**Background**
Pathology laboratories process very small biopsies, some mere fragments, which escape from ordinary tissue cassettes. They need a single-use tissue cassette with a hinged lid that holds such samples without separate packing while fixative, solvents and molten wax pass through. Afterwards the lid is discarded, and the rest carries the wax block in the microtome and the archive.

We mould and convert laboratory plastics. We have a toolroom, injection and blow moulding, thermoforming, film cutting, ultrasonic welding, pad printing and automatic assembly. Suppliers offer woven mesh, foam, stampings, wire parts and resins.

**Goals**
- Take samples up to 20 x 20 mm and 2.5 mm high.
- When shut, leave no way out of the sample space wider than 0.4 mm.
- Give at least 75 mm² of open passage in the top and as much in the bottom.
- Sink and drain unaided.
- Open with 3 to 10 N at the lid's edge, and close with no more than 10 N.
- Open past upright and stay there while forceps are used.
- Keep the lid on against a straight 10 N pull at room temperature, yet let a hand remove it for good with under 5 N, without tools.
- Hold the wax block during cutting.

**Constraints**
- 5 million a year, at a factory cost of no more than EUR 0.05 each.
- No formal standard applies. Clamps, baskets, printers and drawers take bodies 28 to 29 mm wide, 40 to 41.5 mm long and 5.8 to 6.5 mm high.
- Flat underside for embedding moulds. Cassettes stack, so the shut lid may stand no more than 0.2 mm proud.
- Label face at 45 ± 1 degrees, with at least 25 x 5 mm flat for print or pencil.
- Formalin, ethanol, xylene and paraffin wax at 60 °C; from -5 °C on the cold plate to 65 °C. It must stay latched throughout. Strong acids are excluded.

The designer's answer:

**What the brief fixes**

The equipment fixes the outside. I take 28.5 mm wide, 6 mm high and about 40.8 mm long. Within 6 mm I need a floor, a lid and 2.5 mm of sample, so every layer has to be thin. The lid's working loads are finger loads: up to 10 N at the latch and 10 N pulling on the hinge. The harder demands are holes under 0.4 mm, hot solvent and EUR 0.05.

**Keeping fragments in**

1. **The mesh is moulded into the floor and lid.** Coarse slots with foam pads would be easier to mould. But two 2 mm pads, a 2.5 mm sample and two 0.8 mm walls make 8.1 mm, and the limit is 6.5 mm. Woven inserts would fit, but they add 10 million placements a year, which the price doesn't allow.

2. **The pores are 0.34 mm square at the throat.** They widen to about 0.35 mm through a mesh 0.8 mm deep. The pitch is 0.76 mm in the lid and 0.78 mm in the floor, which leaves bars of 0.42 and 0.44 mm at the throat. Larger pores at this pitch would pass more liquid, but they thin the bars that the melt must fill.
   - Lid: 4 x 15 x 13 = 780 pores; 780 x 0.34² = 90 mm².
   - Floor: 4 x 16 x 14 = 896 pores; 896 x 0.34² = 104 mm².

3. **A cross 1.5 mm wide at its foot divides each mesh into four fields.** It carries melt from a central gate to the fields and the frame. In the floor it is flush inside, so samples lie on one level, and it stands 0.1 mm below the mesh outside.

4. **A skirt closes the joint.** It hangs 1.2 mm into the well with 0.2 mm of play a side at its root. It tapers by 7 degrees, because its front edge swings past the partition as the lid opens. With straight sides its lower edge would pass the partition's top corner with almost no gap; the taper gives 0.15 mm.

**A material that sinks and survives xylene**

5. **Both pieces are acetal.** Polypropylene is cheaper and fills thin bars more easily, but it floats in formalin and swells in xylene. Polystyrene dissolves in xylene. Acetal has a density of 1.41, suits these liquids and is springy enough for snaps. That removes the need for a separate pin or spring, which serves the price.

**A hinge that comes apart once**

6. **The lid snaps in on two ball bumps.** A film hinge would make the cassette one piece. But it leaves a torn edge beside the label, on the piece that goes into the clamp, and it needs a mould cavity about 74 mm long. The bumps leave a clean base.

7. **The bumps have a 0.6 mm radius and sit in sockets 0.25 mm deep.** They hang on wings 0.7 mm thick, which act as the spring together with the lid's neck. A press of 0.07 mm a side adds friction. The sockets hold the lid without it. Scoops at 30 degrees lead the bumps in.

8. **The front wall is the stop.** The lid's top leans on its edge at 94 degrees, past upright. Pushing on levers the bumps out. At an estimated 10 N a bump, the edge is 3.2 mm from the axis and 29 mm from the tab: 20 x 3.2 / 29 = 2.2 N.

**A latch for one fingernail**

9. **One hook sits behind the well, under the lift tab.** Catches on both sides would have to be released together and would take width from the well. The tab reaches 3.3 mm behind the lid plate over a sloped finger notch. Its end stays 0.3 mm inside the two corner pads, so a neighbouring cassette is less likely to lift it.

10. **The hook is 0.75 mm thick and engages by 0.4 mm.** Its barb is 2.97 mm below the plate. With a rigid root the strain is 1.5 x 0.75 x 0.4 / 2.97² = 5.1%, against some 6% for an acetal snap. The lid's rear frame twists and takes part of this. At 2 mm the same sum gives 11%, so the hook uses most of the height. When shut it is unstrained and so has nothing to relax in hot wax.

11. **The holding faces slope by 10 degrees.** tan 10° = 0.18, below acetal's dry friction of 0.2 or more, so a pull straight up doesn't slide the barb off. Lifting the tab twists the frame and swings the barb back.

**A label face without a solid wedge**

12. **The label wall is 0.9 mm thick and hollow behind.** A solid wedge would be several millimetres thick, cool slowly and sink under the print. Four gussets brace it. Five slots through the top let air out of the pockets. Slots in the hinge bay, the rear wall and in front of the pads drain the other hollows, all outside the well.

**Making 5 million a year**

- Both pieces: injection moulding in hardened multi-cavity tools. This volume carries the cost of the ground pore inserts.
- No slides, to keep the tools cheap and compact. The lid's barb is formed through a window above it, and the base's catch through its slot from above and below. The sockets strip off the core.
- Draft of 1 degree on the main walls and 0.5 degree in the pores.
- Each gate tears off 0.3 mm below the face in a dimple, so the scar doesn't touch a mould or a stacked cassette.
- Base: 16 ejectors on the pads, cross, bay floor, ledges and partition. Lid: 8 under the tab, cross and neck.
- Bought in: acetal and colour concentrate. There are no bought parts.

**Assembly**

1. Check the mesh of both pieces against a light and inspect the hook.
2. Set the base in a nest, open side up.
3. Lay the lid on it with its tab between the pads.
4. Press the bumps into their sockets, then the hook under its catch.
5. Check the height, stack and pack.

**Check against the brief**

- Sample space: met. The flat floor is about 22 mm long at its shortest. The height is at least 3.8 mm inside the skirt, 2.9 mm under its edge and 3.0 mm between the gate domes.
- Ways out under 0.4 mm: met; 0.35 mm at the pore mouths and 0.2 mm at the skirt, or 0.37 mm with the lid hard against one side of its rebate.
- Open passage: met; 90 mm² above and 104 mm² below.
- Sinking and draining: to be tested. Acetal is denser than the liquids, but air may cling in the pores.
- Opening 3 to 10 N: estimated 8 N, to be tested. Closing: estimated 5 N over the hook, to be tested.
- Opens past upright and stays: met, 94 degrees, where the lid's weight lies about 2 mm past the axis.
- 10 N pull: estimated 20 N, to be tested. It falls as the press relaxes, and to perhaps 7 N in hot wax, where nothing pulls on the lid.
- Removal under 5 N: about 2 N worked, to be tested.
- Wax block: anchored in the floor's pores and slots; to be tested.
- Body: met; 28.3 to 28.5 mm wide, 40.8 mm long over the corner pads and 6 mm high. Flat underside: met; nothing stands below the plane of the rim and cross.
- Lid proud by up to 0.2 mm: met; flush, with about 0.1 mm of lift in the latch.
- Label: met; 45 degrees, about 6 mm of flat slope and over 27 mm of width across the 5 mm needed. Whether print and pencil hold on it through the solvents: to be tested.
- Liquids, heat and staying latched: to be tested.
- Volume: not shown; the number of cavities and the cycle time have to be worked out before the tools are ordered. EUR 0.05: not costed, and to be worked out with them. Two pieces, one material and tools without slides serve it.

**Trade-offs I accept**

- The mesh bars are near the limit of what we can fill. Pores must be gauged and checked for flash on first samples.
- The 0.07 mm press is smaller than moulding scatter, so some lids will swing freely. On the stop they still stand past centre.
- The sockets may show drag marks from stripping.
- A hand's full force on the middle of the lid is too much for it. It should be closed by pressing over the hook. I can't accept this yet: the load that the middle bears has to be worked out, and the buyer has to be asked whether an instruction is enough. If not, the lid's cross must be deeper.
- The pads and the piers between the rear slots are the thickest places and may sink slightly.

design.py (build123d, millimetres) builds the pieces and their assembly, and ends with product, the parts list, where each made piece names the folder of its shop programs. Its other words: bodies: what moves as one, the first standing still; joins: how the copies of a body hold; joints: a tree, each at 0 in the pose drawn; after: joints that move first; holds_by: the pair that keeps a setting, or hand, or load; stops: copies that meet at the end of a range; followers: pushed along until they touch; order: each copy with the way it comes from, and how far; show: about six seconds of the product at work; comes_out: pulls right out; limbs: a latch, tab or flap that bends as part of its piece; yearly: how many are made in a year; spec: the ratings, loads, sizes and flows of such a product; turn: leaves its place by turning.

FILE: design.py
"""Micro-biopsy tissue cassette: a moulded base, and a lid that snaps into its hinge."""
from math import atan, cos, degrees, radians, tan

from build123d import *
from build123d.topology import SkipClean


# Both pieces have their origin on the floor, under the middle of the mesh.
WIDTH, HEIGHT = 28.5, 6.0           # the trade's usual size for clamps, embedding moulds and hoppers
FRONT, REAR = -24.3, 15.8
WALL, DRAFT = 0.8, 1.0
LEAN = tan(radians(DRAFT))
PLAY = 0.2                          # between lid and base
ROOT_R = WALL / 2                   # inside corners
LID_T = 1.0
SEAT_Z = HEIGHT - LID_T
SIDES = (-1, 1)

# Mesh, ribs and vents
PITCH = 0.76
FLOOR_PITCH = 0.78                  # a little wider, so that the floor's bars fill
PORE = 0.34
PORE_X, PORE_Y = 1.14, 1.3          # the lid's pores nearest the middle
PORE_DRAFT, VENT_DRAFT = 0.5, 3
LID_PORES = (15, 13)                # in each of four fields
FLOOR_PORES = (16, 14)              # 1,676 with the lid's
MESH_T, MESH_STEP = WALL, 0.1       # each field is a full wall deep and lies a step above the underside
MESH_TOP = MESH_STEP + MESH_T
RIB_FOOT, RIB_TOP, BOSS_D, BOSS_DRAFT = 1.5, 0.85, 2.0, 10
VENT_PITCH, VENT_Y = 2 * PITCH, -13.1
VENT_W = 0.85
LID_VENTS, FLOOR_VENTS = 16, 18
VENT_ROW_W = (LID_VENTS - 1) * VENT_PITCH + VENT_W

# Gates and ejectors
DIMPLE_D, DIMPLE_H = 1.7, 0.4       # sinks the gate; a dome stands behind it
GATE_SUNK = 0.3                     # the gate tears off this far below the face
LID_GATE_D = 0.7
BASE_GATE_D = 0.8
MARK_D, PIN_D, MARK_H = 2.4, 1.1, 0.1       # marks of the large and the small ejector pins
PAD_MARK, TAB_MARK = (11.4, 15.1), (5.0, 14.7)
RIB_MARK_R = 8.5                    # four pins on each cross
NECK_MARK = (11.5, -12.3)           # pins beside the wings
BLADE_L, BLADE_PITCH = 2.5, 10.0    # three ejector blades on each ledge and on the partition

# Base
FRONT_R, REAR_R, RIM_R = 1.7, 0.6, 0.25
LABEL_Y, LABEL_ANGLE, LABEL_R = -19.6, 45, 1.0
LABEL_T = 0.9
NOSE_Z = HEIGHT - (LABEL_Y - FRONT) * tan(radians(LABEL_ANGLE))
TOP_SLOTS = [(0, 7.1), (6.05, 3.1), (10.85, 4.7)]   # middle and length, mirrored
TOP_SLOT_Y, TOP_SLOT_W = -18.4, 0.65
RIM_T = 0.7
REBATE_W = WIDTH - 2 * RIM_T
WELL_W, WELL_L = 26.1, 23.3
WELL_R = 0.5
POST_W, POST_T = 0.8, 0.2           # rib up the middle of the partition
BAY_FRONT, BAY_REAR = -17.55, -12.5
PAD_X, PAD_FRONT, PAD_REAR, PAD_T, PAD_R = 9.3, 13.45, 16.6, 2.0, 1.0
SLIT_Y = 13.0                       # a slit in front of each pad vents the hollow under it
NOTCH_W, NOTCH_FOOT_W = 17.4, 15.2  # finger notch under the tab
NOTCH_Y, NOTCH_Z = 13.1, 1.1        # where its slope begins and ends
NOTCH_LEAN = (REAR - NOTCH_Y) / (SEAT_Z - NOTCH_Z)
REAR_SLOTS = [(0, 5.0), (5.9, 3.6)]     # middle and length, mirrored
REAR_SLOT_Y, REAR_SLOT_W = 12.4, 1.9

# Lid
RIM_PLAY = 0.15                     # a side
LID_W, LID_REAR = REBATE_W - 2 * RIM_PLAY, 13.0
NECK_W, NECK_Y = 26.3, -11.9
TAB_W, TAB_REAR, TAB_R = 16.6, 16.3, 0.9
PANEL_W, PANEL_L, PANEL_SUNK, PANEL_DRAFT = 24.7, 22.6, 0.4, 10
PANEL_Z = HEIGHT - PANEL_SUNK
CROSS_Z = PANEL_Z - MESH_TOP        # the underside of the lid's cross
VENT_PANEL_Y = -12.75
VENT_Z = PANEL_Z - WALL             # the vents' bars stand 0.2 below the plate, so that they fill
SKIRT_W, SKIRT_L = WELL_W - 2 * PLAY, WELL_L - 2 * PLAY
SKIRT_T, SKIRT_H = WALL, 1.2
SKIRT_DRAFT = 7                     # leads it into the well and lets it swing past the partition
WINDOW_W, WINDOW_FRONT, WINDOW_REAR = 4.0, 11.7, 13.05     # it lies over the rear wall, clear of the well

# Hinge
PIVOT_Y, PIVOT_Z = -15.2, 3.8
CURL_R, CURL_DROOP = 1.8, 20
WING_T, WING_L, WING_Z, WING_R = 0.7, 3.1, 2.4, 1.4     # with the neck, the wings are the hinge's spring
FLANK_ANGLE, FLANK_R = 4, 0.8
BAY_W = NECK_W + 2 * PLAY
SCOOP_W, SCOOP_L, SCOOP_H, SCOOP_R, SCOOP_ANGLE = 27.6, 2.8, 0.8, 0.6, 30   # leads the bumps in
BUMP_R, SOCKET_H = 0.6, 0.25        # ball seats, as deep as will strip off the core
BUMP_PRESS = 0.07                   # a side, for friction; the seats keep the lid without it
SOCKET_FLOOR = BAY_W / 2 - (SEAT_Z - PIVOT_Z) * LEAN + SOCKET_H
OPEN = 2 * degrees(atan((PIVOT_Y - BAY_FRONT + LID_T * LEAN) / (HEIGHT - PIVOT_Z)))     # it leans on the front wall

# Latch
HOOK_T, HOOK_TIP_W = 0.75, 3.0
HOOK_Z = 1.6
HEEL, HEEL_H = 0.25, 1.2            # a bevel behind its tip lets it swing clear of the slot's rear wall
BEAD, BEAD_Z = 0.5, 2.2             # the catch
LAND_Z = 2.8                        # the bead's crest; the slots' rear edges are blunted here
ENGAGE, BARB_LAND, LATCH_PLAY = 0.4, 0.15, 0.1
LEAD_IN = tan(radians(27))          # the bead's ramp and the barb's underside
BACK = tan(radians(10))             # the faces that hold lie within the angle of friction
BEAD_Y = REAR_SLOT_Y + BEAD
BARB_Y, BARB_Z = BEAD_Y - ENGAGE, BEAD_Z - LATCH_PLAY - ENGAGE * BACK
SHANK_Y = WINDOW_REAR - (SEAT_Z - BARB_Z) * LEAN
BARB_ROOT_Z = BARB_Z + (SHANK_Y - BARB_Y) * BACK
CREST_Y = BEAD_Y + (LAND_Z - BEAD_Z) * LEAN
HOOK_BEND = 7.0                     # degrees that free the barb

TOP, SEAT = Plane.XY.offset(HEIGHT), Plane.XY.offset(SEAT_Z)


def strip(width, y0, y1, x=0, mode=Mode.ADD):
    """Sketches a rectangle about x that runs from y0 to y1."""
    with Locations((x, (y0 + y1) / 2)):
        Rectangle(width, y1 - y0, mode=mode)


def mirrored(places):
    """The places on the right, and their images on the left."""
    return sorted({(side * x, other) for x, other in places for side in SIDES})


def tapered(sketch, z0, z1, angle=DRAFT):
    """The sketch drawn from the level z0 to z1, narrowing on its way by the angle."""
    start = Plane.XY.offset(z0)
    with BuildPart() as prisms:
        for face in sketch.faces():
            with BuildPart() as prism:
                extrude(start * face, amount=z1 - z0, dir=(0, 0, 1))
                draft(prism.faces().filter_by(Plane.XY, reverse=True), start, angle if z1 > z0 else -angle)
    return prisms.part


def slab(width, y0, y1, z0, z1, angle=DRAFT):
    """A tapered block about x = 0 that runs from y0 to y1."""
    with BuildSketch() as plan:
        strip(width, y0, y1)
    return tapered(plan.sketch, z0, z1, angle)


def basin(sketch, floor):
    """A room that sinks from the seat to the level floor."""
    with BuildPart() as room:
        add(tapered(sketch, SEAT_Z, floor))
        fillet(room.edges().group_by(Axis.Z)[0], ROOT_R)
    return room.part


def marks(diameter, places, z, way):
    """The prints of ejector pins that press up (1) or down (-1) into the level z."""
    with BuildSketch() as pins, Locations(*places):
        Circle(diameter / 2)
    return tapered(pins.sketch, z, z + way * MARK_H)


def fields(width, length):
    """The four fields that the cross leaves of a rectangle."""
    with BuildSketch() as four:
        Rectangle(width, length)
        Rectangle(RIB_FOOT, length, mode=Mode.SUBTRACT)
        Rectangle(width, RIB_FOOT, mode=Mode.SUBTRACT)
    return four.sketch


def cut_pores(columns, rows, pitch, narrow_z, wide_z):
    """Cuts four fields of square, tapered pores."""
    pore = slab(PORE, -PORE / 2, PORE / 2, narrow_z, wide_z, -PORE_DRAFT)
    apart = (2 * PORE_X + (columns - 1) * PITCH, 2 * PORE_Y + (rows - 1) * PITCH)
    with SkipClean(), GridLocations(*apart, 2, 2), GridLocations(pitch, pitch, columns, rows):
        add(pore, mode=Mode.SUBTRACT)


def vents(count, front, width):
    """A row of slots, cut short by the middle rib and by the walls."""
    with BuildSketch() as row:
        with Locations((0, (front + VENT_Y) / 2)), GridLocations(VENT_PITCH, 0, count, 1):
            Rectangle(VENT_W, VENT_Y - front)
        strip(RIB_FOOT, front, VENT_Y, mode=Mode.SUBTRACT)
        strip(width, front, VENT_Y, mode=Mode.INTERSECT)
    return row.sketch


def cross(foot, top, top_w, width, front, rear):
    """Two bevelled ribs, and the boss where they meet."""
    section = [(-RIB_FOOT / 2, foot), (RIB_FOOT / 2, foot), (top_w / 2, top), (-top_w / 2, top)]
    with BuildSketch() as boss:
        Circle(BOSS_D / 2)
    with BuildPart() as ribs:
        for plane, length in ((Plane.XZ.offset(-rear), rear - front), (Plane.YZ.offset(-width / 2), width)):
            with BuildSketch(plane):
                Polygon(*section, align=None)
            extrude(amount=length)
        add(tapered(boss.sketch, top, foot, -BOSS_DRAFT))
    return ribs.part


def dome(z, way, gate_d=0):
    """A dome that stands up (1) or down (-1) from the level z; as a dimple it spares the gate's scar on its floor."""
    radius = (DIMPLE_D ** 2 / 4 + DIMPLE_H ** 2) / (2 * DIMPLE_H)
    with BuildPart() as cap:
        with Locations((0, 0, z + way * (DIMPLE_H - radius))):
            Sphere(radius)
        split(bisect_by=Plane.XY.offset(z), keep=Keep.TOP if way > 0 else Keep.BOTTOM)
        if gate_d:
            with BuildSketch(mode=Mode.PRIVATE) as gate:
                Circle(gate_d / 2)
            add(tapered(gate.sketch, z + way * GATE_SUNK, z + way * WALL, -BOSS_DRAFT), mode=Mode.SUBTRACT)
    return cap.part


def pivots(tip):
    """Two half balls on the hinge axis that reach outward as far as tip."""
    with BuildPart() as balls:
        with Locations((tip - BUMP_R, PIVOT_Y, PIVOT_Z)):
            Sphere(BUMP_R, arc_size1=0, rotation=(0, 90, 0), align=None)
        mirror(about=Plane.YZ)
    return balls.part


def side_profile(front, rear):
    """The base seen from the side: flat top, label slope and nose."""
    with BuildSketch(Plane.YZ) as side:
        Polygon((front, 0), (rear, 0), (rear, HEIGHT), (LABEL_Y, HEIGHT), (FRONT, NOSE_Z), (front, NOSE_Z),
                align=None)
        fillet(side.vertices().group_by(Axis.Y)[-1].sort_by(Axis.X)[0], LABEL_R)
    return side.sketch


def label_hollow():
    """Five pockets under the label, each ending in a top slot."""
    # Gussets stand between them
    inset = WIDTH / 2 - TOP_SLOTS[-1][0] - TOP_SLOTS[-1][1] / 2
    slot_front = TOP_SLOT_Y - TOP_SLOT_W
    under_nose = NOSE_Z - LABEL_T / cos(radians(LABEL_ANGLE))
    under_slot = under_nose + (slot_front - FRONT) * tan(radians(LABEL_ANGLE))
    with BuildSketch() as pockets:
        for x, length in mirrored(TOP_SLOTS):
            strip(length, FRONT + inset, TOP_SLOT_Y, x)
        corners = pockets.vertices().group_by(Axis.Y)[0].sort_by(Axis.X)
        fillet([corners[0], corners[-1]], FRONT_R - inset)
    with BuildPart() as hollow:
        add(tapered(pockets.sketch, HEIGHT, 0, -DRAFT))
        with BuildSketch(Plane.YZ):
            Polygon((slot_front + (HEIGHT - under_slot) * LEAN, HEIGHT), (FRONT, HEIGHT), (FRONT, under_nose),
                    (slot_front, under_slot), align=None)
        extrude(amount=WIDTH / 2, both=True, mode=Mode.SUBTRACT)
    return hollow.part


def finger_notch(rear):
    """The sloped recess between the pads."""
    with BuildPart() as notch:
        with BuildSketch(Plane.YZ):
            Polygon((NOTCH_Y, SEAT_Z), (REAR, NOTCH_Z), (rear, NOTCH_Z), (rear, SEAT_Z), align=None)
        extrude(amount=NOTCH_W / 2, both=True)
        with BuildSketch(Plane.XZ):
            Polygon((-NOTCH_FOOT_W / 2, NOTCH_Z), (NOTCH_FOOT_W / 2, NOTCH_Z), (NOTCH_W / 2, SEAT_Z),
                    (-NOTCH_W / 2, SEAT_Z), align=None)
        extrude(amount=-rear, mode=Mode.INTERSECT)
    return notch.part


def rear_hollow():
    """Three pockets under the rear slots, which leave the bead, thin ribs and an even wall behind the notch."""
    slot_rear, foot = REAR_SLOT_Y + REAR_SLOT_W, REAR - LID_T
    with BuildSketch() as pockets:
        for x, length in mirrored(REAR_SLOTS):
            strip(length + WALL, REAR_SLOT_Y, foot, x)
    with BuildPart() as hollow:
        add(tapered(pockets.sketch, LAND_Z, 0, -DRAFT))
        with BuildSketch(Plane.YZ):
            Polygon((BEAD_Y - LID_T, BEAD_Z - LID_T * BACK), (BEAD_Y, BEAD_Z), (CREST_Y, LAND_Z),
                    (BEAD_Y - LID_T, LAND_Z), align=None)
            knee = NOTCH_Z + (foot - slot_rear) / NOTCH_LEAN
            Polygon((slot_rear - (LAND_Z - knee) * LEAN, LAND_Z), (slot_rear, knee),
                    (foot + NOTCH_Z * NOTCH_LEAN, 0), (REAR, LAND_Z), align=None)
        extrude(amount=WIDTH / 2, both=True, mode=Mode.SUBTRACT)
    return hollow.part


def make_base():
    with BuildSketch() as plan:
        strip(WIDTH, FRONT, REAR)
        fillet(plan.vertices().group_by(Axis.Y)[0], FRONT_R)
        fillet(plan.vertices().group_by(Axis.Y)[-1], REAR_R)
    with BuildSketch() as pads:
        strip(WIDTH, PAD_FRONT, PAD_REAR)
        strip(2 * PAD_X, PAD_FRONT, PAD_REAR, mode=Mode.SUBTRACT)
        fillet(pads.vertices().group_by(Axis.Y)[-1], PAD_R)
    with BuildSketch() as rebate:
        strip(REBATE_W, BAY_REAR, PAD_FRONT)
        strip(NOTCH_W, PAD_FRONT, PAD_REAR)
        strip(BAY_W, BAY_FRONT, BAY_REAR)
    with BuildSketch() as well:
        RectangleRounded(WELL_W, WELL_L, WELL_R)
    with BuildSketch() as bay:
        strip(BAY_W, BAY_FRONT, BAY_REAR)
        fillet(bay.vertices().group_by(Axis.Y)[-1], WELL_R)
    with BuildSketch() as scoops, Locations((0, PIVOT_Y)):
        RectangleRounded(SCOOP_W, SCOOP_L, SCOOP_R)
    with BuildSketch() as rear_slots:
        for x, length in mirrored(REAR_SLOTS):
            strip(length, REAR_SLOT_Y, REAR, x)
    with BuildSketch() as blades:
        for place in (-BLADE_PITCH, 0, BLADE_PITCH):
            strip(REBATE_W, place - BLADE_L / 2, place + BLADE_L / 2)
            strip(BLADE_L, PIVOT_Y, 0, place)

    with BuildPart() as base:
        # Shell with its two corner pads and a rounded rim, sloped and hollowed for the label
        add(tapered(plan.sketch, HEIGHT, 0))
        add(tapered(pads.sketch, HEIGHT, HEIGHT - PAD_T))
        extrude(side_profile(FRONT - WALL, PAD_REAR), amount=WIDTH, both=True, mode=Mode.INTERSECT)
        tops = base.faces().filter_by(lambda face: face.normal_at().Z > 0)
        fillet([edge for edge in tops.edges() if edge in (base.faces() - tops).edges()], RIM_R)
        add(label_hollow(), mode=Mode.SUBTRACT)

        # Rebate for the lid, and the well with the rib on its partition
        add(tapered(rebate.sketch, SEAT_Z, HEIGHT, -DRAFT), mode=Mode.SUBTRACT)
        add(basin(well.sketch, MESH_TOP), mode=Mode.SUBTRACT)
        add(slab(POST_W, -WELL_L / 2 - POST_T, POST_T - WELL_L / 2, SEAT_Z, MESH_STEP, -DRAFT))

        # Hollows under the pads, which drain through a slit in the seat
        for front, top in ((REAR_SLOT_Y, SEAT_Z - WALL), (SLIT_Y, SEAT_Z)):
            with BuildSketch(mode=Mode.PRIVATE) as corners:
                strip(WIDTH - 2 * WALL, front, REAR - WALL)
                strip(2 * PAD_X, front, REAR, mode=Mode.SUBTRACT)
                fillet(corners.vertices(), ROOT_R)
            add(tapered(corners.sketch, 0, top), mode=Mode.SUBTRACT)

        # Hinge bay with its scoops and sockets
        add(basin(bay.sketch, WALL), mode=Mode.SUBTRACT)
        add(tapered(scoops.sketch, HEIGHT, HEIGHT - SCOOP_H, SCOOP_ANGLE), mode=Mode.SUBTRACT)
        add(pivots(SOCKET_FLOOR), mode=Mode.SUBTRACT)

        # Rear wall: finger notch, and three slots with the ramp that leads the hook over the bead
        add(finger_notch(PAD_REAR), mode=Mode.SUBTRACT)
        add(rear_hollow(), mode=Mode.SUBTRACT)
        add(tapered(rear_slots.sketch, SEAT_Z, LAND_Z), mode=Mode.SUBTRACT)
        with BuildSketch(Plane.YZ):
            Polygon((REAR_SLOT_Y, LAND_Z), (CREST_Y, LAND_Z), (REAR_SLOT_Y, LAND_Z + BEAD / LEAD_IN), align=None)
        extrude(amount=NOTCH_W / 2, both=True)

        # Floor: dome over the gate, and vents
        add(dome(MESH_TOP, 1))
        add(dome(0, 1, BASE_GATE_D), mode=Mode.SUBTRACT)
        add(tapered(vents(FLOOR_VENTS, BAY_FRONT + PLAY, NECK_W), WALL + ROOT_R, 0, VENT_DRAFT), mode=Mode.SUBTRACT)

        # Ejector marks: pins on the pads, the cross and the bay's floor, blades on the seat
        add(marks(MARK_D, mirrored([PAD_MARK]), HEIGHT, -1), mode=Mode.SUBTRACT)
        add(marks(PIN_D, PolarLocations(RIB_MARK_R, 4), MESH_TOP, -1), mode=Mode.SUBTRACT)
        add(marks(PIN_D, [(0, PIVOT_Y)], WALL, -1), mode=Mode.SUBTRACT)
        add(tapered(blades.sketch, SEAT_Z, SEAT_Z - MARK_H), mode=Mode.SUBTRACT)

        # Mesh; the cross between its fields is flush inside the well and stands out below
        add(tapered(fields(WELL_W - PLAY, WELL_L - PLAY), 0, MESH_STEP), mode=Mode.SUBTRACT)
        cut_pores(*FLOOR_PORES, FLOOR_PITCH, MESH_STEP, MESH_TOP + ROOT_R)
    return base.part


def lid_profile():
    """The lid seen from the side: the plate, its curled front edge and a wing."""
    front, flank = PIVOT_Y - CURL_R, PIVOT_Y - CURL_R + WING_L
    corners = [((front, HEIGHT), CURL_R), ((front - (HEIGHT - WING_Z) * LEAN, WING_Z), WING_R),
               ((flank - (SEAT_Z - WING_Z) * tan(radians(FLANK_ANGLE)), WING_Z), WING_R), ((flank, SEAT_Z), FLANK_R)]
    with BuildSketch(Plane.YZ) as side:
        Polygon(*[place for place, _ in corners], (TAB_REAR, SEAT_Z), (TAB_REAR, HEIGHT), align=None)
        for place, radius in corners:
            fillet(side.vertices().sort_by_distance(place)[0], radius)
    return side.sketch


def wing_gap():
    """The room between the wings, rounded at their roots; its ceiling falls under the curl."""
    with BuildPart() as gap:
        with BuildSketch(Plane.YZ):
            Polygon((NECK_Y, 0), (NECK_Y, SEAT_Z), (PIVOT_Y, SEAT_Z),
                    (FRONT, SEAT_Z - (PIVOT_Y - FRONT) * tan(radians(CURL_DROOP))), (FRONT, 0), align=None)
        extrude(amount=NECK_W / 2 - WING_T, both=True)
        draft(gap.faces().filter_by(Axis.X), Plane.XY.offset(PIVOT_Z), DRAFT)
        fillet(gap.edges().filter_by(Axis.X, reverse=True), ROOT_R)
    return gap.part


def hook_taper():
    """The hook's width, which narrows toward its tip."""
    with BuildPart() as taper:
        with BuildSketch(Plane.XZ):
            Polygon((-HOOK_TIP_W / 2, HOOK_Z), (HOOK_TIP_W / 2, HOOK_Z), (WINDOW_W / 2, SEAT_Z),
                    (-WINDOW_W / 2, SEAT_Z), align=None)
        extrude(amount=-TAB_REAR)
    return taper.part


def make_lid():
    with BuildSketch() as plan:
        strip(LID_W, NECK_Y, LID_REAR)
        strip(NECK_W, BAY_FRONT, NECK_Y)
        strip(TAB_W, LID_REAR, TAB_REAR)
        fillet(plan.vertices().group_by(Axis.Y)[-1], TAB_R)
    with BuildSketch() as skirt:
        RectangleRounded(SKIRT_W, SKIRT_L, WELL_R - PLAY)
        strip(POST_W + 2 * PLAY, -SKIRT_L / 2, POST_T - SKIRT_L / 2, mode=Mode.SUBTRACT)
    inside_w, inside_l = SKIRT_W - 2 * SKIRT_T, SKIRT_L - 2 * SKIRT_T
    with BuildSketch() as inside:
        Rectangle(inside_w, inside_l)
        strip(RIB_FOOT, -inside_l / 2, POST_T - inside_l / 2, mode=Mode.SUBTRACT)

    with BuildPart() as lid:
        # Plate with its curled front edge and the lift tab, wings and bumps
        extrude(lid_profile(), amount=WIDTH / 2, both=True)
        add(tapered(plan.sketch, PIVOT_Z, HEIGHT) + tapered(plan.sketch, PIVOT_Z, 0), mode=Mode.INTERSECT)
        add(wing_gap(), mode=Mode.SUBTRACT)
        add(pivots(SOCKET_FLOOR + BUMP_PRESS))

        # Skirt that enters the well, stepped round the partition's rib
        add(tapered(skirt.sketch, SEAT_Z, SEAT_Z - SKIRT_H, SKIRT_DRAFT))
        add(tapered(inside.sketch, CROSS_Z, SEAT_Z - SKIRT_H, -DRAFT), mode=Mode.SUBTRACT)

        # Hook; its barb is moulded through the window
        add(slab(WINDOW_W, WINDOW_FRONT, WINDOW_REAR, SEAT_Z, HEIGHT, -DRAFT), mode=Mode.SUBTRACT)
        with BuildPart():
            chin_z = BARB_Z - BARB_LAND
            tip_y = BARB_Y + (chin_z - HOOK_Z) * LEAD_IN
            with BuildSketch(Plane.YZ):
                Polygon((WINDOW_REAR, SEAT_Z), (SHANK_Y, BARB_ROOT_Z), (BARB_Y, BARB_Z),
                        (BARB_Y + BARB_LAND * LEAN, chin_z), (tip_y, HOOK_Z), (SHANK_Y + HOOK_T - HEEL, HOOK_Z),
                        (SHANK_Y + HOOK_T, HOOK_Z + HEEL_H), (WINDOW_REAR + HOOK_T, SEAT_Z), align=None)
            extrude(amount=WINDOW_W / 2, both=True)
            add(hook_taper(), mode=Mode.INTERSECT)

        # Sunk panels, vents, cross and gate
        add(slab(PANEL_W, -PANEL_L / 2, PANEL_L / 2, HEIGHT, PANEL_Z, PANEL_DRAFT), mode=Mode.SUBTRACT)
        add(slab(PANEL_W, PIVOT_Y, VENT_PANEL_Y, HEIGHT, PANEL_Z, VENT_DRAFT), mode=Mode.SUBTRACT)
        add(slab(VENT_ROW_W + 2 * PLAY, PIVOT_Y - WALL, VENT_Y + PLAY, SEAT_Z, VENT_Z, PANEL_DRAFT))
        add(tapered(vents(LID_VENTS, PIVOT_Y, PANEL_W), HEIGHT, VENT_Z, VENT_DRAFT), mode=Mode.SUBTRACT)
        add(cross(PANEL_Z, HEIGHT, RIB_TOP, PANEL_W, PIVOT_Y, PANEL_L / 2))
        add(dome(HEIGHT, -1, LID_GATE_D), mode=Mode.SUBTRACT)
        add(dome(CROSS_Z, -1))

        # Ejector marks under the tab, the cross and the neck
        add(marks(MARK_D, mirrored([TAB_MARK]), SEAT_Z, 1), mode=Mode.SUBTRACT)
        add(marks(PIN_D, PolarLocations(RIB_MARK_R, 4), CROSS_Z, 1), mode=Mode.SUBTRACT)
        add(marks(PIN_D, mirrored([NECK_MARK]), SEAT_Z, 1), mode=Mode.SUBTRACT)

        # Mesh
        add(tapered(fields(inside_w, inside_l), CROSS_Z, CROSS_Z + MESH_STEP), mode=Mode.SUBTRACT)
        cut_pores(*LID_PORES, PITCH, PANEL_Z, CROSS_Z)
    return lid.part


if __name__ == "__main__":
    assembly = Compound(children=[
        Location() * make_base(),  # Base-1
        Location() * make_lid(),  # Lid-1
    ])

GREY = "#b4babe plastic"
UNDER_TAB, OVER_HOOK = [0, TAB_REAR - 0.5, SEAT_Z], [0, LID_REAR + 1, HEIGHT]
ON_LID = {"grip": "Lid-1", "hold": "Base-1", "by": [["Lid-1", "Base-1"]], "source": "worked"}
ON_BASE = {"grip": "Base-1", "at": [WIDTH / 2, 0, HEIGHT / 2]}
product = {
    "name": "Micro-biopsy tissue cassette with hinged lid",
    "yearly": 5_000_000,
    "pieces": {
        "Base": {"folder": "base", "material": "acetal (POM)", "finish": GREY},
        "Lid": {"folder": "lid", "material": "acetal (POM)", "finish": GREY},
    },
    "bodies": {"base": ["Base-1"], "lid": ["Lid-1"]},
    "joins": [["Lid-1", "Base-1", "snap"]],     # the bumps in their sockets, and the hook under its catch
    "joints": [{"name": "lid", "type": "turn-slide", "on": "base", "moves": "lid", "at": [0, PIVOT_Y, PIVOT_Z],
                "about": [1, 0, 0], "axis": [0, 0, 1], "range": {"turn": [0, OPEN], "slide": [0, HEIGHT]},
                "after": {"lid.turn": 90}, "comes_out": True, "holds_by": ["Lid-1", "Base-1"]}],
    "limbs": [{"name": "hook", "of": "Lid-1", "box": [[-WINDOW_W, REAR_SLOT_Y, 0], [WINDOW_W, REAR, SEAT_Z]],
               "at": [0, WINDOW_REAR + HOOK_T / 2, HEIGHT - LID_T / 2], "axis": [1, 0, 0], "range": [0, HOOK_BEND]}],
    "followers": [{"joint": "hook", "between": ["hook", "Base-1"], "toward": -1}],
    "stops": [{"joint": "lid.turn", "at": 0, "between": ["Lid-1", "Base-1"]},
              {"joint": "lid.turn", "at": OPEN, "between": ["Lid-1", "Base-1"]}],
    "order": [{"put": ["Base-1"]}, {"put": ["Lid-1"], "from": [0, 0, 1], "travel": 10}],
    "show": [{"move": {"lid.turn": 6}, "seconds": 1}, {"move": {"lid.turn": OPEN}, "seconds": 2},
             {"move": {"lid.turn": 6}, "seconds": 2}, {"move": {"lid.turn": 0}, "seconds": 1}],
    "spec": {
        "size": [WIDTH, PAD_REAR - FRONT, HEIGHT], "grams": 3,
        "wetted": ["Base-1", "Lid-1"], "range_c": [-5, 65],     # from the cold plate to the molten wax
        "meets": ["water", "formalin", "ethanol", "xylene", "paraffin wax"],
        "acts": [
            {"act": "lift", "mate": "bench", **ON_BASE, "by": ["weight"],
             "curve": [[0, 0.03], [30, 0.03]], "source": "worked"},
            {"act": "unlatch and open", "joint": "lid.turn", **ON_LID, "from": 0, "to": OPEN, "at": UNDER_TAB,
             "curve": [[0, 0], [0.2, 0.1], [1, 8], [1.2, -0.8], [3, 0.03], [OPEN, 0.03]]},
            {"act": "close and latch", "joint": "lid.turn", **ON_LID, "from": OPEN, "to": 0, "at": OVER_HOOK,
             "curve": [[OPEN, 0.02], [3, 0.02], [1.2, 5], [1, 1], [0.3, 1], [0.2, 0], [0, 5]]},
            {"act": "take the lid off", "joint": "lid.slide", **ON_LID, "from": 0, "to": HEIGHT, "at": UNDER_TAB,
             "curve": [[0, 0], [0.05, 17], [0.1, 20], [0.5, 6], [1.4, 6], [1.8, -5], [2.2, 0.01], [HEIGHT, 0.01]]},
            {"act": "seat on the mould", "mate": "embedding mould", **ON_BASE, "by": ["weight", "molten wax"],
             "curve": [[0, -0.02], [4, -0.02], [5, 1]], "source": "estimated"},
            {"act": "spring clamp", "mate": "microtome cassette clamp", **ON_BASE, "by": ["the clamp's own spring"],
             "curve": [[0, 0], [0.5, 20], [3, 30]], "source": "usual value"},
        ]},
}
